We keep getting asked for a stronger standard-size digital servo by people who build small robot arms and walking robots. They want one that turns right round, either way, without hitting an end, and that still knows its angle anywhere in the turn as soon as it's switched on. I'd plan on 50,000 a year, and it has to cost us under $15 to build, lead included.

It must drop into the brackets they already own: a 20 × 40 mm cut-out, four M4 screws on 10 × 48 mm, and the mounting face 32 mm above the underside. The output axis sits 14.14 mm in from the nearer pair of screws. Horns are the usual 25-tooth, 5.9 mm spline with an M3 screw, and the plug is the three-way 2.54 mm servo type. Keep it under 55 mm tall to the tip of the shaft and under 80 g, because every joint carries the next one.

At 7.4 V I want about 52 rpm (312°/s) unloaded and 3.48 N·m (35.5 kg·cm) at stall. It should hold 1.16 N·m for long spells on 8.9 W, which is 4.7 kg hanging on a 25 mm horn. A stalled 25 mm horn pushes back with 139 N, and the shaft has to take that. Play at the output should be half a degree at most. It runs on anything from 5 to 8.4 V and takes the normal 500 to 2500 µs pulses at 2 to 5 V. These robots work outdoors in dust and spray, so IP54, and the case can reach 60 °C in summer. How it's made and who makes it is up to you.

The designer's answer:

**What the horn does to the gears**

Heights are from the underside; y runs along the case toward the output.

The hardest case is stall: 3.48 N·m at the output with 139 N on the horn. The output wheel has a pitch radius of 8.4 mm, so its teeth carry 3.48 / 0.0084 = 414 N, or 441 N along the 20° pressure line. Everything must fit a body 20 mm wide.

A 17 × 18 mm brushed motor is about the largest that stands upright in that width. It gives 17.5 mN·m at 3.9 A and runs at 14,300 rpm. For 52 rpm the train must reduce about 275:1. The stall torque then needs 3.48 / (0.0175 × 276) = 72% efficiency.

**Choices weighed**

| Question | Taken | Set aside | Why it loses |
|---|---|---|---|
| Reduction | four spur meshes | three meshes of 6.5:1 | a 12-tooth, module 0.4 pinion needs a 78-tooth wheel, 31 mm across |
| | | one worm pair | at this ratio it wastes over half the power; 72% is needed |
| Output support | ball bearing on each side of the wheel | one above, a plastic post inside the wheel | the post takes 441 + 139 × 8.13 / 8.7 = 571 N; on Ø5 × 4.3 that is 27 MPa, too much for greased nylon |
| Angle | magnet on the shaft, chip below | potentiometer | its track has a gap, and its wiper wears |
| Middle case | extruded aluminium | moulded plastic | it holds in the motor's 7.4 × 3.9 = 29 W at stall |
| | | die-cast aluminium | a dearer tool, and the ends still need milling |

**Four meshes above one motor**

The motor stands at the end away from the output. The gears lie above it on three upright axes, at y = −9.94, −0.94 and 9.86.

| Mesh | Teeth | Module | Centres, mm |
|---|---|---|---|
| Motor to first gear | 10:49 | 0.3 | 8.85 |
| First to hat gear | 11:49 | 0.3 | 9 |
| Hat to third gear | 13:47 | 0.3 | 9 |
| Third gear to output | 12:42 | 0.4 | 10.8 |

This makes 276.2:1 and 14,300 / 276.2 = 51.8 rpm. The hat gear's pin lies only 0.15 mm off the motor's axis, so it cannot reach the floor. It stands in a post that bridges the motor's pinion. The hat wheel is a cup over that post, and the first wheel reaches the pinion through a window in it.

Pinions are shifted outward and wheels inward by the same amount. This keeps the centres and thickens the pinions' rims round their Ø2 pins.

**Keeping the output shaft straight**

The bearings' mid-planes are 16.25 mm apart, and a horn load at the spline's tip acts 8.13 mm above the upper one.

- Upper: 139 × (1 + 8.13 / 16.25) + 441 × 7.55 / 16.25 = 413 N if both forces line up, and about 407 N with the horn load across the case. A 618/6 rated 440 N static takes it. Under a level roof the bearing would sit 2 mm lower and take up to 471 N, so the roof rises in a round hood over it.
- Lower: 70 + 236 = 306 N. A 695ZZ rated 430 N takes it.

I size the upper bush of the third gear's pin for 335 N, a little on the safe side: it carries about half the 441 N and 0.78 of the 152 N on its wheel, which pull about 40° apart. That bush is 3 mm long; the other two are 2 mm.

The cover's three seats come from one mould half, and so do the deck's, so the centres need no machining. Each pin may still lie 0.06 mm off, and 0.034 mm nearer already uses up the 0.025 mm backlash between hat and third gear: the seats' band or that backlash must change.

**Pieces at 50,000 a year**

The $15 aim favours moulded seats and an extruded case. It also favours a moulded-metal blank for the output gear, which arrives with its spline formed.

| Pieces | Material | Process and what it asks |
|---|---|---|
| Top cover, bottom cover, deck | PA6-GF30 | injection moulded; drafted, thin even walls |
| Middle case | aluminium 6063-T6 | extruded, sawn, ends milled; one constant section |
| Output gear | MIM-8620, the mouldable stand-in for 16MnCr5 | metal injection moulded, then turned, hobbed in several tooth thicknesses, hardened, journals ground; cored hub |
| Other wheels and pinions | 16MnCr5 | turned, hobbed, hardened; separate pieces, so each can be hobbed |
| Motor pinion | brass C360 | turned, broached, hobbed |
| Bushes | brass C360 | turned |
| Magnet carrier | PA6 | injection moulded |
| Grommet | NBR | compression moulded |
| Label | PET | die cut |
| Board | FR4 | four layers, reflowed |

Motor, bearings, needle-roller pins, magnet, O-rings, gaskets, screws and the crimped lead are bought. Covers in plastic help the mass: aluminium weighs about twice as much.

**Sealing and wiring**

- Each case joint has a gasket 0.68 high in a rebate 0.5 deep, a squeeze of 26%.
- The shaft's O-ring and those under the six case screws are squeezed by 22 to 25%.
- The bottom cover's notch closes the grommet onto the lead by 0.2 mm a side.
- The lead is 22 AWG, good for 5 A for seconds and 3 A lasting.
- The board sits under the motor, whose tabs solder straight into it. Two pegs on the deck's legs put the angle chip on the output axis, 1 mm below the magnet.
- A 3.3 V regulator feeds the logic, and an input transistor takes the 2 to 5 V command.
- A slow 3 A fuse at the board's supply pad lets a stall's 3.9 A pass for its seconds, and saves the lead from burning if the board shorts.
- The controller cuts each pulse at 4 A, drops to 1.2 A after 4 s of overload, and stops above 70 °C at the motor. It then shorts the motor through the bridge's lower transistors, so that an arm sinks instead of dropping.

**Assembly and repair**

1. Press the pinions into their wheels, then lap the hat and third gears' bores. Press bushes and bearings into cover and deck.
2. Put the first gear, its pin and the motor on the deck, and lower all into the case.
3. Stack hat gear, output gear and third gear, and grease them.
4. Slide on the top cover and drive its two M1.6 screws into the aluminium. Rock the shaft at steps round the full turn; if it has more than 0.5° of play anywhere, change the output gear for one with thicker teeth that still turns freely.
5. From below, glue on the magnet carrier, fit and solder the board, then close the bottom with four long screws.

Four screws open the board for repair. The motor is glued and soldered in, so it is not a spare part.

**Check against the brief**

| Target | Verdict |
|---|---|
| Under $15 | not costed; pieces and bench work are to be priced before release; extrusion and moulded seats serve it |
| Screw pattern, 32 mm face, axis, spline, M3, plug | met: Ø4.5 holes on 10 × 48, face at 32, axis 24 − 9.86 = 14.14 in, 25 teeth on 5.9, M3 thread 6 deep, three ways at 2.54 |
| 20 × 40 cut-out | missed for an exact opening: the body is 20.00 × 40.00 with no play, and the grommet stands 2 mm out at the lead; the body must shrink until even the largest slips in, and the lead must leave and fold within its outline; both are to be worked out, as the gasket's outer land has only 0.5 mm to give and the wall at the lead is only 2 mm thick |
| Under 55 mm tall | met, 49.4 mm |
| Under 80 g | about 79 g estimated: 74 g of pieces, over 3 g of lead, and the rest solder, chips and grease; to be weighed |
| About 52 rpm | 51.8 rpm (311°/s) by ratio; to be tested |
| 3.48 N·m stall | to be tested: at an estimated 76% it needs 16.6 of the motor's 17.5 mN·m |
| 1.16 N·m on 8.9 W | to be tested: friction helps to hold still, but moving against that load takes an estimated 1.35 A, or 10 W; at the 1.2 A limit it can move only about 1.0 N·m |
| 139 N on the horn | met, even with the load at the spline's tip: the upper bearing takes 413 N against 440 N, with 6% in hand; the shaft's weakest section, Ø5.35 round the M3 thread, sees about 230 MPa, well under hardened 8620's yield; the moulded seats are to be tested |
| Full turn, angle known at switch-on | angle met within one turn: absolute sensor; turning on past ±180° missed: there is no stop, but the pulses set an angle within ±180° and do not command endless turning; the controller must be made to cross that end |
| Play of 0.5° | missed for most units: 0.5° as drawn, about 0.6 ± 0.25° expected over a lot; the last mesh is therefore matched in each unit from gears cut in several tooth thicknesses; the drawn fit leaves nothing in hand, so each unit's play is then measured round the full turn; how many units this brings to 0.5°, and at what bench cost, is to be worked out |
| 5 to 8.4 V, pulses | to be tested |
| IP54, 60 °C | to be tested; the 70 °C cut-out may shorten long holds in a 60 °C case; how long it holds there is to be worked out, and the motor must shed heat better if that falls short |

The trade-offs that stay open:

- If the motor delivers all 17.5 mN·m at 76%, the output reaches 3.67 N·m and the upper bearing takes 413 × 3.67 / 3.48 = 436 N with the load at the spline's tip. On 8.4 V the motor can draw the full 4 A, which makes that 436 × 4 / 3.9 = 447 N, above the rating; the controller's limit must come down to 3.9 A, and the bearing must be checked for dents after such stalls.
- At stall the last two pinions see an estimated 770 to 850 MPa at their roots and over 2,000 MPa on their flanks. Stall is for seconds only. How many stalls the teeth last is to be worked out; if too few, they need wider faces.
- The bearing seats are 0.06 mm tight as drawn but only 0.008 mm at the loose end of their band. Damp and heat may free those rings, though they stay shut in. The play this adds is to be worked out, and the rings glued if it is too much.
- Lapping two bores and matching the last mesh are bench work on every unit, which the $15 may not bear.

There is no brake, and that I don't accept either: with the supply cut, the load can drive the shaft back. The board must short the motor then too, as it does at 70 °C; what holds the transistors on without a supply is to be worked out and tested. The short at 70 °C and the fuse are to be tested as well.

Besides the other points above, three things hold up release: the smaller body with its folded lead and the short on a cut supply, neither of which is in the model that follows, and proof that matched gears keep to half a degree.

design.py (build123d, millimetres) builds the pieces and their assembly, and ends with product, the parts list, where each made piece names the folder of its shop programs. Its other words: bodies: what moves as one, the first standing still; joins: how the copies of a body hold; joints: a tree, each at 0 in the pose drawn; couples: gears, screws, belts and cables; cables: drawn only; order: each copy with the way it comes from, and how far; show: about six seconds of the product at work; yearly: how many are made in a year; spec: the ratings, loads, sizes and flows of such a product; drives: what moves each axis; tools: tool points with their payload; tolerances: datums, sizes and fits that matter, by piece. Part 1 of 2:

FILE: design.py
"""Standard-size 35 kg cm digital servo with a magnetic encoder: z up, y along the case toward the output."""

import functools
import math
from itertools import accumulate

from build123d import *


# ---- Case
CASE_W, CASE_L, CORNER_R, EDGE_R = 20, 40, 1.5, 0.45
STEP_Z, CASE_BOTTOM, CASE_TOP, SHOULDER_Z, ROOF_Z, BOSS_Z, TIP_Z = 1.5, 6, 28, 39.5, 42, 45, 49.38
OUTPUT_Y = 9.86
DRAFT, LEAD_IN = 0.6, 0.3
# Interference on a diameter. What is pressed into plastic is also shut in between deck and cover, and each pressed gear is keyed
PRESS, LIGHT_PRESS, BEARING_PRESS = 0.03, 0.02, 0.06
# Plus or minus on the moulded seats of bearings and outer pin, and the zone for the pins' axes
BEARING_SEAT_BAND, PIN_SEAT_BAND, SEAT_POSITION = 0.052, 0.032, 0.12
BEARING_SLIP = 0.003  # the journals are ground to h5 and slide into the bearings; only the outer rings are pressed

# ---- Top cover; flanges and holes fit the standard servo mount, 48 x 10 round a 40 x 20 cut-out
FLANGE_W, FLANGE_L, FLANGE_R, FLANGE_Z, FLANGE_T, FLANGE_DRAFT = 19, 55, 1, 32, 2.5, 2
UNDER_FLANGE_W = FLANGE_W - 0.1
MOUNT_D, MOUNT_W, MOUNT_L = 4.5, 10, 48
RIB_W, RIB_L, RIB_H, RIB_TOE, BLEND_R = 1.6, 4.6, 2, 0.35, 0.25
ROOF_FOOT = (17.9, -18.6, 19, 3.2, 1.9)  # width, label end, output end, corner radius at each
ROOF_HEAD = (17.1, -16.8, 18.5, 2.6, 1.6)
CREASE_Y, ROOF_SLOPE = -3.6, 4
BOSS_D, BOSS_TOP_D, BOSS_R, SHAFT_HOLE_D = 11.9, 10.5, 1.2, 6.3
HOOD_D, HOOD_Z = 15.6, 44  # the roof rises over the upper bearing, which would be overloaded 2 mm lower
NOTCH_D, NOTCH_DRAFT, NOTCH_R = 3.5, 4, 0.7
LABEL_W, LABEL_L, LABEL_START, LABEL_R, LABEL_T = 14.6, 11.6, 1.1, (2, 1), 0.15
COVER_WALL, ROOF_T, LEDGE_Z, SEATS_Z, SEAT_WALL, COVER_RIB_T = 1.02, 1.3, 38.6, 37.6, 1.2, 0.9
LAND_W, LAND_Y = 3, 13.5  # six lands on the thin walls centre the cover on the deck, and give if it comes out large
VAULT_W, VAULT_L, VAULT_R = 15, 33, 2  # the room under the roof
CORNER_BOSS_D, SIDE_BOSS_D, SIDE_BOSS_H, PILOT_D, PILOT_DEPTH = 3.8, 3.6, 2, 1.45, 8.9

# ---- Screws: diameter, length, head diameter, head height
LONG_SCREW = (1.7, 35, 3.2, 1.4)
TOP_SCREW = (1.6, 18, 3, 1.3)
MOTOR_SCREW = (1.6, 4, 3.2, 1.3)
BOARD_SCREW = (1.6, 6, 3.04, 1.33)
LONG_THREAD_L, LONG_PITCH, TOP_THREAD_L = 9, 0.64, 6  # above the thread the shanks are plain, for the rings to seal on
SCREW_W, SCREW_L, TOP_SCREW_X, TOP_SCREW_Y = 15.5, 35.5, 8.15, 3.55
LONG_HOLE_D, SMALL_HOLE_D, SMALL_PITCH = 1.9, 1.8, 0.35
CORNERS = [(sx * SCREW_W / 2, sy * SCREW_L / 2) for sx in (-1, 1) for sy in (-1, 1)]
TOP_SCREWS = [(side * TOP_SCREW_X, TOP_SCREW_Y) for side in (-1, 1)]

# ---- Middle case
CASE_WALL, CRADLE_WALL, CHANNEL_D, END_ROOM, PROFILE_R = 2, 1.25, 2.2, 2.6, 0.4  # the wall leaves the deck a ledge all round
PORT_D, PORT_THREAD, PORT_DRILL_D, PORT_DEPTH = 3.4, 4.2, 1.25, 5
POCKET_W, POCKET_L, POCKET_R, DECK_POCKET, LIP_POCKET = 17.9, 37.9, 1.25, 3.6, 1.2
GASKET_W, GASKET_H, GASKET_R, REBATE_W, REBATE_DEPTH = 0.4, 0.68, 0.19, 0.55, 0.5  # the rebate leaves a land of 0.5
SPIGOT_PLAY, RIM_T = 0.1, 0.85  # deck and lip in their pockets: play a side, and their wall
SPIGOT_W, SPIGOT_L, SPIGOT_R = POCKET_W - 2 * SPIGOT_PLAY, POCKET_L - 2 * SPIGOT_PLAY, POCKET_R - SPIGOT_PLAY

# ---- Bottom cover and lead
FLOOR_INSET, FLOOR_DRAFT, SCALLOP_D, WIRE_D = 0.85, 15, 3.7, 1.5
FLOOR_T, LIP_H, HEAD_BOSS_D, HEAD_BOSS_Z = 1.2, 1, 5.2, 2.9
SCREW_RING, RING_GAP, RING_SEAT_DEPTH = (1.5, 0.6), 0.45, 0.8  # O-ring bore and cord, and its seat round a screw
GROMMET_W, GROMMET_Z, GROMMET_COLLAR, GROMMET_BRIM, GROMMET_NOSE, LEAD_WEB = 6.6, 2.1, 0.8, 0.6, 2, 0.4
GROMMET_SQUEEZE = 0.2  # a side: the notch closes the grommet onto the lead

# ---- Gear train, 276:1: module, pinion teeth, wheel teeth, shift (pinion out, wheel in), backlash
# Teeth, pins and bearings together leave the output 0.5 degrees of play. The last two pinions keep rims of 1.1 and 1.2 tooth depths round their pins.
# Grease: NLGI 2 lithium grease with molybdenum disulphide (friction 0.08 or less), 0.3 g in all, on every mesh, pin, bore and thrust face,
# in the open bearing and on the shaft ring
MESH_1 = (0.3, 10, 49, 0.4, 0.05)
MESH_2 = (0.3, 11, 49, 0.48, 0.04)
MESH_3 = (0.3, 13, 47, 0.55, 0.025)
MESH_4 = (0.4, 12, 42, 0.46, 0.02)
PRESSURE_ANGLE, PINION_THINNING = 20, 0.01  # the wheel takes the rest of the backlash
CENTRES = {mesh: mesh[0] * (mesh[1] + mesh[2]) / 2 for mesh in (MESH_1, MESH_3, MESH_4)}
CENTRE_Y = OUTPUT_Y - CENTRES[MESH_4]
HAT_Y = CENTRE_Y - CENTRES[MESH_3]
MOTOR_Y = CENTRE_Y - CENTRES[MESH_1]

# ---- Pins, bushes and the gears' stack
PIN_D, CENTRE_PIN_L, OUTER_PIN_L, OUTER_PIN_Z, END_FLOAT = 2, 14.8, 9.8, 29.8, 0.15
FIRST_BORE, GEAR_BORE = 2.03, 2.01  # hat and third gear set the backlash: hardened and pressed, they are lapped at the bench to a plug gauge
BUSH_D, BUSH_L, LONG_BUSH_L, BUSH_BORE, BUSH_BOSS_D = 5, 2, 3, 2.005, 7.6  # the long bush takes the centre pin's 335 N at stall
SMALL_CHAMFER = 0.2
FIRST_Z, FIRST_FACE, FIRST_PINION_L, FIRST_STUB_D = 27.3, 1, 3, 3.7
HAT_Z, HAT_FACE, HAT_H, HAT_TOP_T, HAT_CROWN_D, HAT_ROOM_D, HAT_STUB_D = 28.55, 1.5, 6.15, 1.6, 10.2, 8.2, 4.3
HAT_PINION_L, THIRD_FACE, THIRD_PINION_L, THIRD_STUB_D = 4.2, 2.2, 6.9, 5.2
MOTOR_PINION_Z, MOTOR_PINION_L = 26.5, 2.3
GEAR_TOP = FIRST_Z + FIRST_PINION_L + THIRD_PINION_L
POST_TOP = HAT_Z + HAT_H - HAT_TOP_T
CENTRE_BUSH_TOP = GEAR_TOP + END_FLOAT + LONG_BUSH_L
OUTER_BUSH_TOP = POST_TOP + HAT_PINION_L + END_FLOAT + BUSH_L  # its face is the higher of the two: the third wheel's teeth pass under it
CENTRE_PIN_Z = FIRST_Z - BUSH_L

# ---- Output gear; the spline is the standard 25T servo spline, 5.9 across, with an M3 horn screw
SPLINE_TEETH, SPLINE_D, SPLINE_ROOT_D, SPLINE_LAND, SPLINE_CHAMFER = 25, 5.9, 5.35, 0.14, 0.45
HORN_THREAD, HORN_PITCH, HORN_SINK_D = 3, 0.5, 4
HORN_THREAD_L, HORN_DRILL_D, HORN_DRILL_L = 6, 2.5, 7.5
CORE_D, CORE_Z, CORE_DRAFT = 2.4, 31.5, 0.25  # a blind core lets the binder out of the hub
OUTPUT_Z, OUTPUT_FACE, COLLAR_D, NECK_D, COLLAR_R = 30.4, 4.3, 6.8, 6.1, 0.4
# The shaft runs in a bearing on each side of the wheel: at stall, with 139 N at the spline's tip, the upper takes 413 N and the lower 306 N
UPPER_BEARING, LOWER_BEARING = (6, 13, 3.5), (5, 13, 4)  # bore, outside, width of the open 618/6 and the 695ZZ
UPPER_BEARING_Z, LOWER_BEARING_Z, RING_RELIEF, RELIEF_D = 39.5, 23, 0.2, 11.8  # each seat's shoulder bears on the outer ring only
SHAFT_RING, SHAFT_GLAND_D, SHAFT_GLAND_L = (5.8, 0.8), 7.25, 0.95
TAIL_D, TAIL_FLAT, TAIL_GRIP, KEY_GROOVE_W, KEY_GROOVE_D = 4.5, 1.85, 5, 0.8, 4  # the tail carries the magnet; glue keys into its groove
JOURNAL_D, LOWER_JOURNAL_D = UPPER_BEARING[0] - BEARING_SLIP, LOWER_BEARING[0] - BEARING_SLIP
RING_LEAD_ANGLE = 20  # inside the boss the spline's grooves run out in a cone, which leads the shaft ring onto the journal
SPLINE_Z = BOSS_Z - (JOURNAL_D - SPLINE_ROOT_D) / 2 / math.tan(math.radians(RING_LEAD_ANGLE))
NECK_Z, COLLAR_Z = LOWER_BEARING_Z + LOWER_BEARING[2], UPPER_BEARING_Z - END_FLOAT
UPPER_SEAT_Z = UPPER_BEARING_Z + UPPER_BEARING[2]
GLAND_Z = UPPER_SEAT_Z + RING_RELIEF

# ---- Motor
MOTOR_D, MOTOR_L, MOTOR_SHAFT_D, MOTOR_FLAT, MOTOR_BOSS_D, MOTOR_BOSS_L, MOTOR_PCD, MOTOR_THREAD_L = 17, 18, 1.5, 1.35, 5, 1, 12, 2.2
BRUSH_CAP_D, BRUSH_CAP_L, ARMATURE_D, ARMATURE_L = 14, 0.8, 11, 10
TAB_W, TAB_T, TAB_L, TAB_SPAN = 1.5, 0.3, 2.8, 12
CRADLE_D = MOTOR_D + 0.4  # the deck places the motor, and glue fills the gap
MOTOR_SCREWS = [(side * MOTOR_PCD / 2, MOTOR_Y) for side in (-1, 1)]
TABS = [(side * TAB_SPAN / 2, MOTOR_Y) for side in (-1, 1)]

# ---- Deck
FLOOR_Z, DECK_T, DECK_RIM_Z, DECK_RIB_T, MOTOR_PAD_D, SPOT_D, SPOT_DEPTH = 27, 1.4, 29.5, 1, 10.1, 3.5, 0.3
DECK_Z, DECK_MID = CASE_TOP - DECK_POCKET, FLOOR_Z - DECK_T
POST_D, POST_STEP_Z, POST_NECK_D, POST_DRAFT, PINION_ROOM_D, WINDOW_Z, WINDOW_GAP = 7.5, 30.4, 4.4, 2, 4.3, 29.2, 0.3
WELL_D, WELL_FLOOR, WELL_HOLE_D, WELL_TIE_W = 15.4, 1.3, 5.6, 7  # the lower bearing lies in the deck's own plane, tied to the rim on three sides
LEG_D, LEG_X, LEG_Y, LEG_PILOT_D, LEG_PILOT_DEPTH = 3.3, 5.6, 12.6, 1.3, 5.8
FIN_T, PEG_D, PEG_L, PEG_HOLE_D = 1.6, 1.2, 1.3, 1.25  # a peg on each leg's fin puts the sensor on the output's axis
LEGS = [(side * LEG_X, LEG_Y) for side in (-1, 1)]
PEGS = [(side * LEG_X, OUTPUT_Y) for side in (-1, 1)]

# ---- Board and encoder
BOARD_W, BOARD_ENDS, BOARD_T, BOARD_Z, BOARD_NOTCH_D = 15.6, (-17.6, 16.8), 1, 4.4, 4.6
LEAD_PADS = {"signal": (-WIRE_D, 15.3), "supply": (0, 13.6), "ground": (WIRE_D, 15.3)}
TAB_HOLE_D, LEAD_HOLE_D, SENSOR_H, SENSOR_GAP = 1.7, 0.9, 1.75, 1
MAGNET_D, MAGNET_T, GLUE_GAP, CUP_D, CUP_FLOOR = 6, 2.5, 0.05, 8, 2  # the floor keeps the magnet off the steel shaft
MAGNET_Z = BOARD_Z + BOARD_T + SENSOR_H + SENSOR_GAP
TAIL_Z, TAIL_TOP = MAGNET_Z + MAGNET_T + CUP_FLOOR, LOWER_BEARING_Z - 2 * LEAD_IN  # from the tail's top a cone leads into the journal
KEY_GROOVE_Z = TAIL_Z + (TAIL_GRIP - KEY_GROOVE_W) / 2
WIRE_Z = BOARD_Z - WIRE_D / 2

# ---- Socket: the JR servo plug, three ways at 2.54 for 0.64 square pins
PLUG_PITCH, PLUG_W, PLUG_T, PLUG_L, PLUG_GRIP_W, PLUG_GRIP_L, PLUG_ENTRY = 2.54, 7.8, 2.6, 14.5, 8.4, 5, 2
LATCH_Z, LATCH_L, LATCH_W, LATCH_DEPTH = 5.6, 2.7, 1.5, 0.4
PLUG_PLANE = Plane((-8, 48.5, 8.5), x_dir=(-0.55, 0.68, -0.475), z_dir=(0.05, 0.6, 0.8))

# ---- The flat lead lies in two loose coils behind the case: places on its middle wire, and the way across it from signal to ground
LEAD_WAY = [
    ((0, 22.5, WIRE_Z), (1, 0, 0)), ((-3, 29.2, 2.3), (0.7, 0.7, -0.1)), ((-10.4, 32.1, 1), (0.2, 1, 0)), ((-20.6, 32.8, 4.4), (0, 1, 0.1)),
    ((-26.3, 32.2, 13.3), (-0.1, 1, 0.1)), ((-24.9, 31.2, 23.6), (-0.5, 0.8, 0.3)), ((-21.3, 31.1, 28.7), (-0.5, 0.7, 0.4)),
    ((-14.3, 32.4, 34.2), (-0.3, 0.9, 0.3)), ((-6.5, 33.3, 35.3), (-0.1, 0.9, -0.4)), ((0.3, 32.4, 31.2), (-0.4, 0.7, -0.6)),
    ((2.9, 29.9, 24.9), (-0.1, 1, -0.3)), ((3.2, 29.6, 16.2), (0.3, 1, 0.1)), ((-0.8, 31.5, 8.8), (0.4, 0.9, 0.1)), ((-8.3, 35.9, 3.8), (0.4, 0.9, 0.1)),
    ((-17.3, 38.8, 1.2), (0.2, 1, 0)), ((-29.9, 39.4, 4.3), (0, 1, 0.1)), ((-33, 38.6, 13.6), (0, 1, 0.1)), ((-27.7, 38, 21.5), (-0.2, 0.9, 0.2)),
    ((-19.3, 38.2, 26.6), (0, 1, 0)), ((-9, 36.6, 28.3), (0.2, 0.9, -0.4)), ((-1.6, 34.4, 25.8), (0.1, 1, -0.1)), ((4.2, 36, 19.2), (-0.3, 0.9, 0.2)),
    ((3.3, 37.2, 14.3), (-0.5, 0.8, 0.4)), ((-2.8, 37.9, 8.3), (-0.7, -0.5, 0.6)), ((-7.1, 42.8, 5.6), (-0.9, -0.3, -0.4)),
]

BASE = (Align.CENTER, Align.CENTER, Align.MIN)
HANG = (Align.CENTER, Align.CENTER, Align.MAX)


# ---- Helpers
def level(z):
    return Plane.XY.offset(z)


def lean(height, angle=DRAFT):
    return height * math.tan(math.radians(angle))


def polar(radius, angle):
    return radius * math.cos(angle), radius * math.sin(angle)


def turned(points, x=0, y=0):
    """A solid of revolution about an upright axis, from its (radius, z) outline."""
    with BuildPart(mode=Mode.PRIVATE) as body:
        with BuildSketch(Plane.XZ):
            Polygon(*points, align=None)
        revolve(axis=Axis.Z)
    return body.part.moved(Location((x, y, 0)))


def peg(x, y, d, z0, z1, draft=DRAFT):
    """A drafted round that is d across at z0 and narrows toward z1."""
    return turned([(0, z0), (d / 2, z0), (d / 2 - lean(abs(z1 - z0), draft), z1), (0, z1)], x, y)


def seat(x, y, d, mouth, floor, lead=LEAD_IN):
    """A parallel bore with a lead-in at its mouth."""
    way = math.copysign(lead, floor - mouth)
    return turned([(0, mouth), (d / 2 + lead / 2, mouth), (d / 2, mouth + way), (d / 2, floor), (0, floor)], x, y)


def slab(width, length, radius, z0, z1, draft=DRAFT):
    """A drafted rounded block that has its sizes at z0 and narrows toward z1."""
    shrink = lean(abs(z1 - z0), draft)
    with BuildPart(mode=Mode.PRIVATE) as block:
        for z, less in ((z0, 0), (z1, shrink)):
            with BuildSketch(level(z)):
                RectangleRounded(width - 2 * less, length - 2 * less, radius - less)
        loft(ruled=True)
    return block.part


def corner_blocks(d, z0, z1, draft=DRAFT):
    """Round each long screw a block of diameter d at z0 that runs out past the case's corner and widens toward z1."""
    with BuildPart(mode=Mode.PRIVATE) as blocks:
        for x, y in CORNERS:
            with BuildSketch(level(z0)):
                with Locations((x + math.copysign(2, x), y + math.copysign(2, y))):
                    RectangleRounded(d + 4, d + 4, d / 2)
            extrude(amount=z1 - z0, taper=-draft)
    return blocks.part


def panel(width, y0, y1, r0, r1):
    """A rectangle from y0 to y1 with corner radius r0 at y0 and r1 at y1."""
    with BuildSketch(mode=Mode.PRIVATE) as outline:
        with Locations((0, (y0 + y1) / 2)):
            Rectangle(width, y1 - y0)
        fillet(outline.vertices().group_by(Axis.Y)[0], r0)
        fillet(outline.vertices().group_by(Axis.Y)[-1], r1)
    return outline.sketch


def at_height(edges, z):
    return [e for e in edges if abs(e.bounding_box().min.Z - z) < 1e-3 and abs(e.bounding_box().max.Z - z) < 1e-3]


def pinion_of(mesh):
    """A gear is its module, teeth, shift and thinning."""
    return mesh[0], mesh[1], mesh[3], PINION_THINNING


def wheel_of(mesh):
    return mesh[0], mesh[2], -mesh[3], round(mesh[4] - PINION_THINNING, 3)


def tip_d(gear):
    module, teeth, shift, _ = gear
    return module * (teeth + 2 + 2 * shift)


def root_d(gear):
    return tip_d(gear) - 4.5 * gear[0]


def half_tooth(gear, radius):
    """Half the angle that an involute tooth spans at that radius; below the base circle the flank is radial."""
    module, teeth, shift, thinning = gear
    alpha = math.radians(PRESSURE_ANGLE)
    there = math.acos(min(module * teeth / 2 * math.cos(alpha) / radius, 1))
    thick = module * (math.pi / 2 + 2 * shift * math.tan(alpha)) - thinning
    return thick / (module * teeth) + (math.tan(alpha) - alpha) - (math.tan(there) - there)


def toothed(gear, more=0.0):
    """The outline of a spur gear with round roots and a tooth on +x; more is stock on the tips."""
    module, teeth, *_ = gear
    top, bottom = tip_d(gear) / 2 + more, root_d(gear) / 2
    start = bottom + 0.35 * module
    flank = [(r, half_tooth(gear, r)) for r in (start + (top - start) * k / 5 for k in range(6))]
    pitch, foot, land = 2 * math.pi / teeth, flank[0][1], flank[-1][1]
    edges = []
    for mid in (k * pitch for k in range(teeth)):
        edges += [Edge.make_spline([Vector(*polar(r, mid + side * a)) for r, a in flank]) for side in (-1, 1)]
        edges.append(Edge.make_three_point_arc(*(polar(top, mid + a) for a in (-land, 0, land))))
        edges.append(Edge.make_three_point_arc(polar(start, mid + foot), polar(bottom, mid + pitch / 2), polar(start, mid + pitch - foot)))
    face = Face(Wire(edges))
    return face if face.normal_at().Z > 0 else -face


def stub_socket(pinion, stub_d):
    """The corners of the broached hole that takes a pinion's stub teeth, tight on their tips."""
    teeth, inner, outer = pinion[1], pilot_d(pinion) / 2, (stub_d - LIGHT_PRESS) / 2
    flank = [(r, half_tooth(pinion, r)) for r in (inner, (inner + outer) / 2, outer)]
    tooth = [(r, -a) for r, a in flank] + [(outer, 0)] + flank[::-1] + [(inner, math.pi / teeth)]
    return [polar(r, 2 * math.pi * k / teeth + a) for k in range(teeth) for r, a in tooth]


def pilot_d(pinion):
    """The drill that clears a pinion's root circle."""
    return math.ceil(root_d(pinion) * 10 + 0.5) / 10


# ---- Case pieces, built on the case's axis at their own heights
SLOPE = Plane((0, CREASE_Y, ROOF_Z), x_dir=(1, 0, 0)).rotated((ROOF_SLOPE, 0, 0))
LABEL_PLANE = Plane(SLOPE.from_local_coords((0, -LABEL_START - LABEL_L / 2, -LABEL_T)), x_dir=SLOPE.x_dir, z_dir=SLOPE.z_dir)


def label_outline(more=0.0):
    return panel(LABEL_W + 2 * more, -LABEL_L / 2 - more, LABEL_L / 2 + more, *(r + more for r in LABEL_R))


def flange_blend(end):
    """The hollow between a flange's top and the end wall."""
    wall, top = CASE_L / 2 - lean(FLANGE_Z + FLANGE_T + BLEND_R - CASE_TOP), FLANGE_Z + FLANGE_T
    with BuildPart(mode=Mode.PRIVATE) as blend:
        with BuildSketch(Plane.YZ):
            with Locations((end * wall, top)):
                Rectangle(2 * BLEND_R, 2 * BLEND_R)
            with Locations((end * (wall + BLEND_R), top + BLEND_R)):
                Circle(BLEND_R, mode=Mode.SUBTRACT)
        extrude(amount=CASE_W / 2 - CORNER_R - 0.1, both=True)
    return blend.part


@functools.cache
def top_cover_skin():
    """The top cover's outside as one solid."""
    flange_top = FLANGE_Z + FLANGE_T
    with BuildPart(mode=Mode.PRIVATE) as roof:
        for z, outline in ((SHOULDER_Z, ROOF_FOOT), (ROOF_Z, ROOF_HEAD)):
            with BuildSketch(level(z)):
                add(panel(*outline))
        loft(ruled=True)
        split(bisect_by=SLOPE, keep=Keep.BOTTOM)
        # Notches for the top screws' heads, open to the sides
        for x, y in TOP_SCREWS:
            with BuildSketch(level(SHOULDER_Z)):
                with Locations((x + math.copysign(2, x), y)):
                    SlotCenterToCenter(4, NOTCH_D)
            extrude(amount=BOSS_Z - SHOULDER_Z, taper=-NOTCH_DRAFT, mode=Mode.SUBTRACT)
        fillet([e for e in roof.edges() if abs(e.center().Y - TOP_SCREW_Y) < NOTCH_D and e.bounding_box().size.Z > 1], NOTCH_R)
        fillet([e for e in roof.edges() if e.bounding_box().min.Z > SHOULDER_Z + 1 and not (e.length > 10 and abs(e.center().Y - CREASE_Y) < 0.01)], EDGE_R)
    with BuildPart(mode=Mode.PRIVATE) as boss:
        hood = HOOD_D / 2 - lean(HOOD_Z - ROOF_Z)
        add(turned([(0, ROOF_Z), (HOOD_D / 2, ROOF_Z), (hood, HOOD_Z - EDGE_R), (hood - EDGE_R, HOOD_Z), (BOSS_D / 2, HOOD_Z),
                    (BOSS_TOP_D / 2, BOSS_Z), (0, BOSS_Z)], 0, OUTPUT_Y))
        fillet(at_height(boss.edges(), BOSS_Z), BOSS_R)
    with BuildPart(mode=Mode.PRIVATE) as flanges:
        add(slab(FLANGE_W, FLANGE_L, FLANGE_R, FLANGE_Z, flange_top, FLANGE_DRAFT))
        fillet(at_height(flanges.edges(), flange_top), EDGE_R)
    with BuildPart(mode=Mode.PRIVATE) as ribs:
        with BuildSketch(Plane.YZ):
            for end in (-1, 1):
                wall, toe = end * (CASE_L / 2 - 0.3), end * (CASE_L / 2 + RIB_L)
                Polygon(*[(wall, flange_top - 1), (toe, flange_top - 1), (toe, flange_top + RIB_TOE), (wall, flange_top + RIB_H)][::end], align=None)
        extrude(amount=RIB_W / 2, both=True)
        fillet([e for e in ribs.edges() if e.bounding_box().max.Z > flange_top and abs(e.center().Y) > CASE_L / 2], BLEND_R)
    under_flanges = Box(UNDER_FLANGE_W, FLANGE_L, 2 * FLANGE_Z, mode=Mode.PRIVATE)
    with BuildPart(mode=Mode.PRIVATE) as skin:
        add(slab(CASE_W, CASE_L, CORNER_R, CASE_TOP, SHOULDER_Z))
        fillet(at_height(skin.edges(), SHOULDER_Z), EDGE_R)
        # Under the flanges the end walls lean the other way, and stay inside the cut-out
        add(under_flanges, mode=Mode.SUBTRACT)
        add([slab(CASE_W, CASE_L, CORNER_R, FLANGE_Z, CASE_TOP) & under_flanges, roof.part, boss.part, flanges.part])
        add([flange_blend(end) for end in (-1, 1)])
        add(ribs.part)
        with BuildSketch(LABEL_PLANE):
            add(label_outline(0.05))
        extrude(amount=1, mode=Mode.SUBTRACT)
    return skin.part


def top_ring_seats():
    return [peg(x, y, TOP_SCREW[0] + 2 * RING_GAP, SHOULDER_Z, SHOULDER_Z - RING_SEAT_DEPTH) for x, y in TOP_SCREWS]


def seat_webs():
    """In plan: the bosses of the bearing and the bushes, and the webs that tie them to each other and to the walls."""
    with BuildSketch(mode=Mode.PRIVATE) as webs:
        with Locations((0, OUTPUT_Y)):
            Circle(UPPER_BEARING[1] / 2 + SEAT_WALL)
            Rectangle(BUSH_BOSS_D, 2 * (CASE_L / 2 - COVER_WALL / 2 - OUTPUT_Y))
        with Locations((0, CENTRE_Y), (0, HAT_Y)):
            Circle(BUSH_BOSS_D / 2)
        with Locations((0, OUTPUT_Y), (0, CENTRE_Y)):
            Rectangle(CASE_W - COVER_WALL, COVER_RIB_T)
        Rectangle(COVER_RIB_T, CASE_L - COVER_WALL)
    return webs.sketch


def make_top_cover():
    """One half of the mould forms all three seats, so that they keep their centres."""
    inner_w, inner_l = CASE_W - 2 * COVER_WALL, CASE_L - 2 * COVER_WALL
    with BuildPart() as lands:
        add(slab(inner_w + 1, inner_l + 1, SPIGOT_R, CASE_TOP, LEDGE_Z))
        add(slab(SPIGOT_W, SPIGOT_L, SPIGOT_R, CASE_TOP, LEDGE_Z), mode=Mode.SUBTRACT)
        with BuildSketch(level(CASE_TOP)):
            Rectangle(LAND_W, CASE_L)
            with Locations((0, -LAND_Y), (0, LAND_Y)):
                Rectangle(CASE_W, LAND_W)
        extrude(amount=LEDGE_Z - CASE_TOP, mode=Mode.INTERSECT)
    with BuildPart() as gear_room:
        add(slab(inner_w, inner_l, SPIGOT_R, CASE_TOP, LEDGE_Z))
        chamfer(at_height(gear_room.edges(), LEDGE_Z), LEAD_IN)
        add(corner_blocks(CORNER_BOSS_D, DECK_RIM_Z, LEDGE_Z), mode=Mode.SUBTRACT)
        add(lands.part, mode=Mode.SUBTRACT)
        for x, y in TOP_SCREWS:
            add(peg(x, y, SIDE_BOSS_D, LEDGE_Z, LEDGE_Z - SIDE_BOSS_H), mode=Mode.SUBTRACT)
        with BuildSketch(level(SEATS_Z)):
            add(seat_webs())
        extrude(amount=LEDGE_Z - SEATS_Z, mode=Mode.SUBTRACT)
    with BuildPart() as vault:
        with BuildSketch(level(LEDGE_Z)):
            RectangleRounded(VAULT_W, VAULT_L, VAULT_R)
            add(seat_webs(), mode=Mode.SUBTRACT)
            with Locations(*TOP_SCREWS):
                Circle(NOTCH_D / 2 + COVER_WALL, mode=Mode.SUBTRACT)
            # Between the bearing's boss and the walls there is no room for a core
            with Locations((0, TOP_SCREW_Y)):
                Rectangle(VAULT_W, VAULT_L, align=(Align.CENTER, Align.MIN), mode=Mode.SUBTRACT)
        extrude(amount=ROOF_Z - ROOF_T - LEDGE_Z)
        split(bisect_by=SLOPE.offset(-ROOF_T), keep=Keep.BOTTOM)
    with BuildPart() as cover:
        add(top_cover_skin())
        add([gear_room.part, vault.part], mode=Mode.SUBTRACT)
        with Locations(level(FLANGE_Z)), GridLocations(MOUNT_W, MOUNT_L, 2, 2):
            Cylinder(MOUNT_D / 2, FLANGE_T, align=BASE, mode=Mode.SUBTRACT)
        fillet([e for e in at_height(cover.edges(), FLANGE_Z + FLANGE_T) if e.is_closed], BLEND_R)
        # Bearing seat with its shoulder, the shaft ring's gland with its lead-in, and the shaft's hole
        add(seat(0, OUTPUT_Y, UPPER_BEARING[1] - BEARING_PRESS, SEATS_Z, UPPER_SEAT_Z), mode=Mode.SUBTRACT)
        gland, gland_top = SHAFT_GLAND_D / 2, GLAND_Z + SHAFT_GLAND_L
        add(turned([(0, UPPER_SEAT_Z), (RELIEF_D / 2, UPPER_SEAT_Z), (RELIEF_D / 2 - RING_RELIEF, GLAND_Z), (gland + SMALL_CHAMFER, GLAND_Z), (gland, GLAND_Z + SMALL_CHAMFER),
                    (gland, gland_top), (SHAFT_HOLE_D / 2, gland_top), (SHAFT_HOLE_D / 2, BOSS_Z), (0, BOSS_Z)], 0, OUTPUT_Y), mode=Mode.SUBTRACT)
        # Seats for the pins' bushes, pilots for the long screws, ways for the top screws
        for y, top in ((CENTRE_Y, CENTRE_BUSH_TOP), (HAT_Y, OUTER_BUSH_TOP)):
            add(seat(0, y, BUSH_D - PRESS, SEATS_Z, top, SMALL_CHAMFER), mode=Mode.SUBTRACT)
        add(peg(0, HAT_Y, PIN_D + 0.4, OUTER_BUSH_TOP, OUTER_PIN_Z + OUTER_PIN_L + END_FLOAT), mode=Mode.SUBTRACT)
        for x, y in CORNERS:
            add(peg(x, y, PILOT_D, DECK_RIM_Z, DECK_RIM_Z + PILOT_DEPTH), mode=Mode.SUBTRACT)
            add(peg(x, y, LONG_HOLE_D, DECK_RIM_Z, DECK_RIM_Z + 0.6, 30), mode=Mode.SUBTRACT)
        for x, y in TOP_SCREWS:
            add(peg(x, y, LONG_HOLE_D, CASE_TOP, SHOULDER_Z, 0.5), mode=Mode.SUBTRACT)
        add(top_ring_seats(), mode=Mode.SUBTRACT)
    return cover.part


def make_label():
    with BuildPart() as label:
        with BuildSketch():
            add(label_outline())
        extrude(amount=LABEL_T)
    return label.part


def case_profile():
    """The extruded section: motor cradle, four screw channels and two bosses for the top screws."""
    inner_w, inner_l = CASE_W - 2 * CASE_WALL, CASE_L - 2 * CASE_WALL
    with BuildSketch(mode=Mode.PRIVATE) as rooms:
        Rectangle(inner_w, inner_l)
        with Locations((0, MOTOR_Y)):
            Circle(CRADLE_D / 2 + CRADLE_WALL, mode=Mode.SUBTRACT)
            Circle(CRADLE_D / 2)
        with Locations((0, -inner_l / 2)):
            Rectangle(inner_w, END_ROOM, align=(Align.CENTER, Align.MIN))
        with Locations(*CORNERS):
            Circle(CHANNEL_D / 2)
        with Locations(*TOP_SCREWS):
            Circle(PORT_D / 2, mode=Mode.SUBTRACT)
    with BuildSketch(mode=Mode.PRIVATE) as blended:
        for room in rooms.faces():
            corners = [v for v in room.vertices() if is_sharp(room, v)]
            add(room.fillet_2d(PROFILE_R, corners))
    with BuildSketch(mode=Mode.PRIVATE) as profile:
        RectangleRounded(CASE_W, CASE_L, CORNER_R)
        add(blended.sketch, mode=Mode.SUBTRACT)
    return profile.sketch


def is_sharp(face, vertex):
    ways = [e.tangent_at(k) for e in face.edges() for k in (0, 1) if (e.position_at(k) - vertex.center()).length < 1e-5]
    return abs(ways[0].dot(ways[1])) < 0.99


def make_middle_case():
    with BuildPart() as case:
        with BuildSketch(level(CASE_BOTTOM)):
            add(case_profile())
        extrude(amount=CASE_TOP - CASE_BOTTOM)
        # Each end has a pocket for the spigot, and round it a rebate for the gasket
        for z, way, depth in ((CASE_TOP, -1, DECK_POCKET), (CASE_BOTTOM, 1, LIP_POCKET)):
            for more, deep in ((0, depth), (REBATE_W, REBATE_DEPTH)):
                with BuildSketch(level(z)):
                    RectangleRounded(POCKET_W + 2 * more, POCKET_L + 2 * more, POCKET_R + more)
                extrude(amount=way * deep, mode=Mode.SUBTRACT)
        thread, drill = TOP_SCREW[0] / 2, PORT_DRILL_D / 2
        for x, y in TOP_SCREWS:
            add(turned([(0, DECK_Z), (thread, DECK_Z), (thread, DECK_Z - PORT_THREAD), (drill, DECK_Z - PORT_THREAD), (drill, DECK_Z - PORT_DEPTH),
                        (0, DECK_Z - PORT_DEPTH - lean(drill, 31))], x, y), mode=Mode.SUBTRACT)
    return case.part


@functools.cache
def bottom_cover_skin():
    """The bottom cover's outside as one solid, up to the joint."""
    with BuildPart(mode=Mode.PRIVATE) as floor:
        add(slab(CASE_W - 2 * FLOOR_INSET, CASE_L - 2 * FLOOR_INSET, CORNER_R, STEP_Z, 0, FLOOR_DRAFT))
        fillet(at_height(floor.edges(), 0), EDGE_R)
        add(corner_blocks(SCALLOP_D, STEP_Z, -0.1, NOTCH_DRAFT), mode=Mode.SUBTRACT)
    with BuildPart(mode=Mode.PRIVATE) as skin:
        add(slab(CASE_W, CASE_L, CORNER_R, CASE_BOTTOM, STEP_Z))
        fillet(at_height(skin.edges(), STEP_Z), 0.3)
        add(floor.part)
    return skin.part


def ring_seats():
    return [peg(x, y, LONG_SCREW[0] + 2 * RING_GAP, STEP_Z, STEP_Z + RING_SEAT_DEPTH) for x, y in CORNERS]


def make_bottom_cover():
    lip_top = CASE_BOTTOM + LIP_H
    with BuildPart() as lip:
        add(slab(SPIGOT_W, SPIGOT_L, SPIGOT_R, CASE_BOTTOM, lip_top))
        chamfer(at_height(lip.edges(), lip_top), LEAD_IN)
        add(corner_blocks(CHANNEL_D, CASE_BOTTOM, lip_top), mode=Mode.SUBTRACT)
    with BuildPart() as room:
        add(slab(SPIGOT_W - 2 * RIM_T, SPIGOT_L - 2 * RIM_T, 1, lip_top, FLOOR_T))
        for x, y in CORNERS:
            add(peg(x, y, HEAD_BOSS_D, FLOOR_T, HEAD_BOSS_Z), mode=Mode.SUBTRACT)
            add(peg(x, y, CORNER_BOSS_D, FLOOR_T, lip_top), mode=Mode.SUBTRACT)
    with BuildPart() as cover:
        add([bottom_cover_skin(), lip.part])
        add(room.part, mode=Mode.SUBTRACT)
        for x, y in CORNERS:
            add(peg(x, y, LONG_HOLE_D + 0.1, CASE_BOTTOM, STEP_Z), mode=Mode.SUBTRACT)
        add(ring_seats(), mode=Mode.SUBTRACT)
        with BuildSketch(Plane.XZ.offset(-CASE_L / 2)):
            add(grommet_section(lip_top))
        extrude(amount=CASE_L / 2 - SPIGOT_L / 2 + RIM_T + 0.2, mode=Mode.SUBTRACT)
    return cover.part


def grommet_section(top, more=0.0):
    """The lead's notch as seen along the lead: round at the bottom and a little wider toward the top."""
    half, flare = GROMMET_W / 2 + more, lean(top - GROMMET_Z + more, 2)
    with BuildSketch(mode=Mode.PRIVATE) as section:
        Polygon((-half, GROMMET_Z - more), (half, GROMMET_Z - more), (half + flare, top), (-half - flare, top), align=None)
        fillet(section.vertices().group_by(Axis.Y)[0], 1)
    return section.sketch


def make_grommet():
    """As moulded: larger all round than the notch that squeezes it."""
    inside, outside = SPIGOT_L / 2 - RIM_T, CASE_L / 2 - 0.1
    with BuildPart() as grommet:
        with BuildSketch(Plane.XZ.offset(-inside)):
            add(grommet_section(CASE_BOTTOM + GROMMET_SQUEEZE, GROMMET_SQUEEZE))
        extrude(amount=inside - outside)
        # The collar bears on the inside of the wall; the lip carries on over it and backs the gasket
        with BuildSketch(Plane.XZ.offset(GROMMET_COLLAR + 0.1 - inside)):
            add(grommet_section(CASE_BOTTOM + LIP_H, GROMMET_BRIM))
        extrude(amount=-GROMMET_COLLAR)
        with BuildSketch(Plane.XZ.offset(0.1 - inside)):
            add(grommet_section(CASE_BOTTOM + LIP_H, GROMMET_SQUEEZE))
        extrude(amount=-RIM_T - 0.1)
        for y, less in ((outside, 0), (CASE_L / 2 + GROMMET_NOSE, 0.4)):
            with BuildSketch(Plane.XZ.offset(-y)):
                with Locations((0, WIRE_Z)):
                    SlotOverall(GROMMET_W - less, 2 * (WIRE_Z - GROMMET_Z) - 0.1 - less / 2)
        loft(ruled=True)
        with BuildSketch(Plane.XZ.offset(-outside)):
            with Locations((0, WIRE_Z)):
                Rectangle(2 * WIRE_D, LEAD_WEB)
                with GridLocations(WIRE_D, 0, 3, 1):
                    Circle(WIRE_D / 2)
        extrude(amount=5, both=True, mode=Mode.SUBTRACT)
    return grommet.part


def make_gasket():
    """A frame that keeps its corners, where the spigot is cut away for the screws."""
    with BuildPart() as gasket:
        with BuildSketch():
            RectangleRounded(POCKET_W + 2 * GASKET_W, POCKET_L + 2 * GASKET_W, POCKET_R + GASKET_W)
            RectangleRounded(POCKET_W, POCKET_L, POCKET_R, mode=Mode.SUBTRACT)
        extrude(amount=GASKET_H / 2, both=True)
        fillet(gasket.edges().filter_by(Plane.XY), GASKET_R)
    return gasket.part


def deck_post():
    return peg(0, HAT_Y, POST_D + 2 * lean(FLOOR_Z - DECK_Z, POST_DRAFT), DECK_Z, POST_STEP_Z, POST_DRAFT)


def deck_hollows():
    """What is cored from below and reaches above the deck's floor: the post's window and the pinion's room."""
    window_y = CENTRE_Y - tip_d(wheel_of(MESH_1)) / 2 - WINDOW_GAP
    with BuildPart(mode=Mode.PRIVATE) as hollows:
        add(deck_post())
        split(bisect_by=Plane((0, window_y, WINDOW_Z), z_dir=(0, 1, lean(1, 1))), keep=Keep.TOP)
        split(bisect_by=level(WINDOW_Z), keep=Keep.BOTTOM)
        add(peg(0, MOTOR_Y, PINION_ROOM_D, DECK_Z, WINDOW_Z))
    return hollows.part


def deck_seats():
    """What is sunk into the deck's floor from above: for the bearing, the bush and the heads of the motor's screws."""
    relief, hole, relief_z, bottom = RELIEF_D / 2, WELL_HOLE_D / 2, LOWER_BEARING_Z - RING_RELIEF, LOWER_BEARING_Z - WELL_FLOOR
    well = seat(0, OUTPUT_Y, LOWER_BEARING[1] - BEARING_PRESS, FLOOR_Z, LOWER_BEARING_Z) + turned(
        [(0, LOWER_BEARING_Z), (relief, LOWER_BEARING_Z), (relief - RING_RELIEF, relief_z), (hole, relief_z), (hole, bottom), (0, bottom)], 0, OUTPUT_Y)
    return [well, seat(0, CENTRE_Y, BUSH_D - PRESS, FLOOR_Z, CENTRE_PIN_Z, SMALL_CHAMFER), *(peg(x, y, SPOT_D, FLOOR_Z, FLOOR_Z - SPOT_DEPTH) for x, y in MOTOR_SCREWS)]


def make_deck():
    """One half of the mould forms the seats of bearing, bush and outer pin, so that they keep their centres."""
    inner_w, inner_l = SPIGOT_W - 2 * RIM_T, SPIGOT_L - 2 * RIM_T
    with BuildPart() as top_room:
        add(slab(inner_w, inner_l, 1, DECK_RIM_Z, FLOOR_Z))
        for x, y in CORNERS:
            add(peg(x, y, CORNER_BOSS_D + 0.2, FLOOR_Z, DECK_RIM_Z), mode=Mode.SUBTRACT)
    with BuildPart() as under_room:
        with BuildSketch(level(DECK_Z)):
            RectangleRounded(inner_w, inner_l, 1)
            with Locations(*CORNERS):
                Circle(CORNER_BOSS_D / 2 + 0.1, mode=Mode.SUBTRACT)
            with Locations(*TOP_SCREWS, *MOTOR_SCREWS):
                Circle(CORNER_BOSS_D / 2, mode=Mode.SUBTRACT)
            with Locations((0, MOTOR_Y)):
                Circle(MOTOR_PAD_D / 2, mode=Mode.SUBTRACT)
            with Locations((0, CENTRE_Y)):
                Circle(BUSH_BOSS_D / 2, mode=Mode.SUBTRACT)
            with Locations((0, MOTOR_Y), (0, CENTRE_Y)):
                Rectangle(inner_w, DECK_RIB_T, mode=Mode.SUBTRACT)
            Rectangle(DECK_RIB_T, inner_l, mode=Mode.SUBTRACT)
            with Locations((0, OUTPUT_Y)):
                Rectangle(inner_w, WELL_TIE_W, mode=Mode.SUBTRACT)
                Rectangle(WELL_TIE_W, inner_l - 2 * OUTPUT_Y, mode=Mode.SUBTRACT)
        extrude(amount=DECK_MID - DECK_Z)
    with BuildPart() as deck:
        for z in (DECK_Z, DECK_RIM_Z):
            add(slab(SPIGOT_W, SPIGOT_L, SPIGOT_R, FLOOR_Z, z))
        chamfer(at_height(deck.edges(), DECK_Z), SMALL_CHAMFER)
        chamfer(at_height(deck.edges(), DECK_RIM_Z), LEAD_IN)
        add([top_room.part, under_room.part], mode=Mode.SUBTRACT)
        for z in (DECK_Z, DECK_RIM_Z):
            add(corner_blocks(CHANNEL_D, FLOOR_Z, z), mode=Mode.SUBTRACT)
            for x, y in TOP_SCREWS:
                with BuildSketch(level(FLOOR_Z)):
                    with Locations((x + math.copysign(1, x), y)):
                        SlotCenterToCenter(2, SMALL_HOLE_D + 0.2)
                extrude(amount=z - FLOOR_Z, mode=Mode.SUBTRACT)
        # The hat gear's post bridges the motor's pinion; the first wheel reaches in through its window
        add([deck_post(), peg(0, HAT_Y, POST_NECK_D, POST_STEP_Z, POST_TOP, POST_DRAFT)])
        add(seat(0, MOTOR_Y, MOTOR_BOSS_D + 0.04, DECK_Z, DECK_Z + MOTOR_BOSS_L + 0.2), mode=Mode.SUBTRACT)
        add(seat(0, HAT_Y, PIN_D - LIGHT_PRESS, POST_TOP, OUTER_PIN_Z), mode=Mode.SUBTRACT)
        with Locations(level(DECK_Z)), Locations(*MOTOR_SCREWS):
            Cylinder(SMALL_HOLE_D / 2, FLOOR_Z - DECK_Z, align=BASE, mode=Mode.SUBTRACT)
        add(deck_hollows(), mode=Mode.SUBTRACT)
        # The lower bearing's well, and under it two finned legs that hold the board
        well_bottom, foot = LOWER_BEARING_Z - WELL_FLOOR, BOARD_Z + BOARD_T
        add(peg(0, OUTPUT_Y, WELL_D, DECK_MID, well_bottom))
        for (x, y), (_, peg_y) in zip(LEGS, PEGS):
            add(peg(x, y, LEG_D + 2 * lean(DECK_MID - foot), DECK_MID, foot))
            with BuildSketch(level(foot)):
                with Locations((x, (y + peg_y) / 2)):
                    SlotCenterToCenter(y - peg_y, FIN_T, rotation=90)
            extrude(amount=well_bottom - foot, taper=-DRAFT)
            add(turned([(0, foot), (PEG_D / 2, foot), (PEG_D / 2, foot - PEG_L + LEAD_IN), (PEG_D / 2 - LEAD_IN / 2, foot - PEG_L), (0, foot - PEG_L)], x, peg_y))
            add(seat(x, y, LEG_PILOT_D, foot, foot + LEG_PILOT_DEPTH), mode=Mode.SUBTRACT)
        add(deck_seats(), mode=Mode.SUBTRACT)
    return deck.part


# ---- Gears, all but the output gear standing on z = 0
def pinion_outline(gear, length, stub_d, stub_l):
    """The turned blank as (radius, z), stub end down; the stub's chamfer leads it into the wheel."""
    tip, stub = tip_d(gear) / 2, stub_d / 2
    return [(stub - LEAD_IN / 2, 0), (stub, LEAD_IN), (stub, stub_l), (tip, stub_l), (tip, length - SMALL_CHAMFER), (tip - SMALL_CHAMFER, length)]


PINIONS = {
    "First pinion": (pinion_of(MESH_2), FIRST_PINION_L, FIRST_STUB_D, FIRST_FACE, FIRST_BORE),
    "Hat pinion": (pinion_of(MESH_3), HAT_PINION_L, HAT_STUB_D, HAT_TOP_T, GEAR_BORE),
    "Third pinion": (pinion_of(MESH_4), THIRD_PINION_L, THIRD_STUB_D, THIRD_FACE, GEAR_BORE),
}


def stub_pinion(name):
    gear, length, stub_d, stub_l, bore_d = PINIONS[name]
    bore, edge = bore_d / 2, SMALL_CHAMFER
    with BuildPart() as piece:
        extrude(toothed(gear, 0.01), amount=length)
        add(turned([(bore, edge), (bore + edge, 0), *pinion_outline(gear, length, stub_d, stub_l), (bore + edge, length), (bore, length - edge)]), mode=Mode.INTERSECT)
    return piece.part


def make_first_pinion():
    return stub_pinion("First pinion")


def make_hat_pinion():
    return stub_pinion("Hat pinion")


def make_third_pinion():
    return stub_pinion("Third pinion")


def motor_pinion_hole():
    """The corners of the broached D that is tight on the motor's shaft."""
    r, flat = (MOTOR_SHAFT_D - LIGHT_PRESS) / 2, MOTOR_FLAT - MOTOR_SHAFT_D / 2
    start = math.acos(flat / r)
    return [polar(r, start + (2 * math.pi - 2 * start) * k / 24) for k in range(25)]


def make_motor_pinion():
    gear = pinion_of(MESH_1)
    tip = tip_d(gear) / 2
    with BuildPart() as piece:
        extrude(toothed(gear, 0.01), amount=MOTOR_PINION_L)
        add(turned([(0, 0), (tip, 0), (tip, MOTOR_PINION_L - SMALL_CHAMFER), (tip - SMALL_CHAMFER, MOTOR_PINION_L), (0, MOTOR_PINION_L)]), mode=Mode.INTERSECT)
        with BuildSketch():
            Polygon(*motor_pinion_hole(), align=None)
        extrude(amount=MOTOR_PINION_L, mode=Mode.SUBTRACT)
    return piece.part


def countersink(mate, z):
    """Leads a pinion's stub teeth into the broached hole."""
    r = pilot_d(mate) / 2 + SMALL_CHAMFER
    return turned([(0, z), (r, z), (0, z - r)])


def flat_wheel(gear, face, mate, stub_d):
    with BuildPart() as wheel:
        extrude(toothed(gear), amount=face)
        with BuildSketch():
            Polygon(*stub_socket(mate, stub_d), align=None)
        extrude(amount=face, mode=Mode.SUBTRACT)
        add(countersink(mate, face), mode=Mode.SUBTRACT)
    return wheel.part


def make_first_wheel():
    return flat_wheel(wheel_of(MESH_1), FIRST_FACE, pinion_of(MESH_2), FIRST_STUB_D)


def make_third_wheel():
    return flat_wheel(wheel_of(MESH_3), THIRD_FACE, pinion_of(MESH_4), THIRD_STUB_D)


def make_hat_wheel():
    crown, room = HAT_CROWN_D / 2, HAT_ROOM_D / 2
    with BuildPart() as wheel:
        extrude(toothed(wheel_of(MESH_2)), amount=HAT_FACE)
        add(turned([(0, HAT_FACE), (crown, HAT_FACE), (crown, HAT_H - LEAD_IN), (crown - LEAD_IN, HAT_H), (0, HAT_H)]))
        add(turned([(0, 0), (room + LEAD_IN, 0), (room, LEAD_IN), (room, HAT_H - HAT_TOP_T), (0, HAT_H - HAT_TOP_T)]), mode=Mode.SUBTRACT)
        with BuildSketch():
            Polygon(*stub_socket(pinion_of(MESH_3), HAT_STUB_D), align=None)
        extrude(amount=HAT_H, mode=Mode.SUBTRACT)
        add(countersink(pinion_of(MESH_3), HAT_H), mode=Mode.SUBTRACT)
    return wheel.part

def spline_corners():
    """The serration: straight flanks, with a land on each tip and in each root."""
    pitch, tip, root = 2 * math.pi / SPLINE_TEETH, SPLINE_LAND / SPLINE_D, SPLINE_LAND / SPLINE_ROOT_D
    tooth = [(SPLINE_D / 2, -tip), (SPLINE_D / 2, tip), (SPLINE_ROOT_D / 2, pitch / 2 - root), (SPLINE_ROOT_D / 2, pitch / 2 + root)]
    return [polar(r, k * pitch + a) for k in range(SPLINE_TEETH) for r, a in tooth]


def spline():
    r = SPLINE_D / 2
    with BuildPart(mode=Mode.PRIVATE) as serration:
        with BuildSketch(level(SPLINE_Z)):
            Polygon(*spline_corners(), align=None)
        extrude(amount=TIP_Z - SPLINE_Z)
        add(turned([(0, SPLINE_Z), (r + 1, SPLINE_Z), (r + 1, TIP_Z - SPLINE_CHAMFER - 1), (r - SPLINE_CHAMFER, TIP_Z), (0, TIP_Z)]), mode=Mode.INTERSECT)
    return serration.part


def ring_lead(radius):
    """The shaft ring's lead-in as (radius, z): from that radius up the cone to inside the spline's roots, and on to the axis."""
    slope, top = lean(1, RING_LEAD_ANGLE), BOSS_Z + LEAD_IN
    return [(radius, SPLINE_Z - (radius - JOURNAL_D / 2) / slope), (SPLINE_ROOT_D / 2 - LEAD_IN * slope, top), (0, top)]


def tail_flat():
    """What is taken off the tail to clock the magnet's carrier."""
    return Box(TAIL_D, 2 * TAIL_D, TAIL_GRIP + 1, align=(Align.MIN, Align.CENTER, Align.MIN), mode=Mode.PRIVATE).moved(Location((TAIL_FLAT, 0, TAIL_Z - 0.5)))


def shaft_core():
    return peg(0, 0, CORE_D, TIP_Z, CORE_Z, CORE_DRAFT)


def make_output_gear():
    """Wheel, spline and shaft in one, built at its own heights."""
    tail, lower, neck, collar, journal = TAIL_D / 2, LOWER_JOURNAL_D / 2, NECK_D / 2, COLLAR_D / 2, JOURNAL_D / 2
    thread, drill, wheel_top = HORN_THREAD / 2, HORN_DRILL_D / 2, OUTPUT_Z + OUTPUT_FACE
    with BuildPart() as gear:
        with BuildSketch(level(OUTPUT_Z)):
            add(toothed(wheel_of(MESH_4)))
        extrude(amount=OUTPUT_FACE)
        add(turned([(0, TAIL_Z), (tail - LEAD_IN, TAIL_Z), (tail, TAIL_Z + LEAD_IN), (tail, TAIL_TOP), (lower, LOWER_BEARING_Z), (lower, NECK_Z), (neck, NECK_Z),
                    (neck, OUTPUT_Z), (0, OUTPUT_Z)]))
        add(turned([(0, wheel_top), (collar, wheel_top), (collar, COLLAR_Z), (journal, COLLAR_Z), *ring_lead(journal)]))
        for z, r in ((OUTPUT_Z, neck), (wheel_top, collar)):
            fillet([e for e in at_height(gear.edges(), z) if e.geom_type == GeomType.CIRCLE and abs(e.radius - r) < 1e-3], COLLAR_R)
        add(spline())
        add(tail_flat(), mode=Mode.SUBTRACT)
        add(turned([(KEY_GROOVE_D / 2, KEY_GROOVE_Z), (TAIL_D, KEY_GROOVE_Z), (TAIL_D, KEY_GROOVE_Z + KEY_GROOVE_W), (KEY_GROOVE_D / 2, KEY_GROOVE_Z + KEY_GROOVE_W)]), mode=Mode.SUBTRACT)
        add(turned([(0, TIP_Z), (HORN_SINK_D / 2, TIP_Z), (thread, TIP_Z - HORN_SINK_D / 2 + thread), (thread, TIP_Z - HORN_THREAD_L),
                    (drill, TIP_Z - HORN_THREAD_L), (drill, TIP_Z - HORN_DRILL_L), (0, TIP_Z - HORN_DRILL_L - lean(drill, 31))]), mode=Mode.SUBTRACT)
        add(shaft_core(), mode=Mode.SUBTRACT)
    return gear.part


def pin_bush(length):
    bore, outer, edge = BUSH_BORE / 2, BUSH_D / 2, SMALL_CHAMFER
    with BuildPart() as bush:
        add(turned([(bore, 0), (outer - edge, 0), (outer, edge), (outer, length - edge), (outer - edge, length), (bore + edge, length), (bore, length - edge)]))
    return bush.part


def make_pin_bush():
    return pin_bush(BUSH_L)


def make_long_bush():
    return pin_bush(LONG_BUSH_L)


def make_magnet_carrier():
    """A cap that stands on the magnet's face; its socket, with a flat, is glued over the shaft's tail."""
    floor = TAIL_Z - MAGNET_Z
    top = floor + TAIL_GRIP
    with BuildPart() as socket:
        add(seat(0, 0, TAIL_D + GLUE_GAP, top, floor))
        split(bisect_by=Plane.YZ.offset(TAIL_FLAT + GLUE_GAP), keep=Keep.BOTTOM)
    with BuildPart() as carrier:
        add(peg(0, 0, CUP_D, 0, top, 2))
        add([socket.part, seat(0, 0, MAGNET_D + GLUE_GAP, 0, MAGNET_T)], mode=Mode.SUBTRACT)
    return carrier.part


def board_outline():
    with BuildSketch(mode=Mode.PRIVATE) as outline:
        with Locations((0, sum(BOARD_ENDS) / 2)):
            Rectangle(BOARD_W, BOARD_ENDS[1] - BOARD_ENDS[0])
        with Locations(*CORNERS):
            Circle(BOARD_NOTCH_D / 2, mode=Mode.SUBTRACT)
    return outline.sketch


def make_board():
    with BuildPart() as board:
        with BuildSketch():
            add(board_outline())
            for places, d in ((LEGS, SMALL_HOLE_D), (PEGS, PEG_HOLE_D), (TABS, TAB_HOLE_D), (LEAD_PADS.values(), LEAD_HOLE_D)):
                with Locations(*places):
                    Circle(d / 2, mode=Mode.SUBTRACT)
        extrude(amount=BOARD_T)
    return board.part


# ---- Bought parts
def make_motor_can():
    """Its face is z = 0, and the shaft points up."""
    r, boss, bore = MOTOR_D / 2, MOTOR_BOSS_D / 2, MOTOR_SHAFT_D / 2 + 0.02
    cap, rim = BRUSH_CAP_D / 2, BRUSH_CAP_L - MOTOR_L
    with BuildPart() as can:
        add(turned([(0, -MOTOR_L - 0.6), (boss, -MOTOR_L - 0.6), (boss, -MOTOR_L), (cap, -MOTOR_L), (cap, rim), (r - 0.3, rim), (r, rim + 0.3), (r, -0.5),
                    (r - 0.5, 0), (boss, 0), (boss, MOTOR_BOSS_L - 0.2), (boss - 0.2, MOTOR_BOSS_L), (bore, MOTOR_BOSS_L), (bore, -MOTOR_L + 1), (0, -MOTOR_L + 1)]))
        with Locations((0, 0, -MOTOR_L / 2)):
            Cylinder(ARMATURE_D / 2 + 0.3, ARMATURE_L + 1, mode=Mode.SUBTRACT)
        with GridLocations(MOTOR_PCD, 0, 2, 1):
            Cylinder(MOTOR_SCREW[0] / 2, MOTOR_THREAD_L, align=HANG, mode=Mode.SUBTRACT)
        with Locations((0, 0, -MOTOR_L)), GridLocations(TAB_SPAN, 0, 2, 1):
            Box(TAB_T, TAB_W, TAB_L, align=HANG)
    return can.part


def make_motor_rotor():
    top, r = MOTOR_PINION_Z + MOTOR_PINION_L - DECK_Z, MOTOR_SHAFT_D / 2
    with BuildPart() as rotor:
        add(turned([(0, -MOTOR_L + 1.05), (r, -MOTOR_L + 1.05), (r, top - 0.2), (r - 0.2, top), (0, top)]))
        with Locations((0, 0, -MOTOR_L / 2)):
            Cylinder(ARMATURE_D / 2, ARMATURE_L)
        with Locations((MOTOR_FLAT - r + 0.5, 0, top - MOTOR_PINION_L)):
            Box(1, MOTOR_SHAFT_D, MOTOR_PINION_L, align=BASE, mode=Mode.SUBTRACT)
    return rotor.part


def inner_ring(size):
    bore, outside, width = size
    race = (bore + 0.25 * (outside - bore)) / 2
    with BuildPart() as ring:
        add(turned([(bore / 2 + 0.1, 0), (race, 0), (race, width), (bore / 2 + 0.1, width), (bore / 2, width - 0.1), (bore / 2, 0.1)]))
    return ring.part


def outer_ring(size):
    """With the balls, which lie below its faces and are drawn as a band."""
    bore, outside, width = size
    race, rim, r = (bore + 0.25 * (outside - bore)) / 2 + 0.03, (bore + 0.72 * (outside - bore)) / 2, outside / 2
    with BuildPart() as ring:
        add(turned([(race, 0.15), (rim, 0.15), (rim, 0), (r - 0.1, 0), (r, 0.1), (r, width - 0.1), (r - 0.1, width), (rim, width), (rim, width - 0.15), (race, width - 0.15)]))
    return ring.part


def make_upper_inner_ring():
    return inner_ring(UPPER_BEARING)


def make_upper_outer_ring():
    return outer_ring(UPPER_BEARING)


def make_lower_inner_ring():
    return inner_ring(LOWER_BEARING)


def make_lower_outer_ring():
    return outer_ring(LOWER_BEARING)


def chamfered_round(d, length, edge):
    with BuildPart() as piece:
        Cylinder(d / 2, length, align=BASE)
        chamfer(piece.edges().filter_by(GeomType.CIRCLE), edge)
    return piece.part


def make_centre_pin():
    return chamfered_round(PIN_D, CENTRE_PIN_L, 0.2)


def make_outer_pin():
    return chamfered_round(PIN_D, OUTER_PIN_L, 0.2)


def make_magnet():
    return chamfered_round(MAGNET_D, MAGNET_T, 0.15)


def o_ring(bore, cord):
    with BuildPart() as ring:
        Torus((bore + cord) / 2, cord / 2)
    return ring.part


def make_shaft_ring():
    return o_ring(*SHAFT_RING)


def make_screw_ring():
    return o_ring(*SCREW_RING)
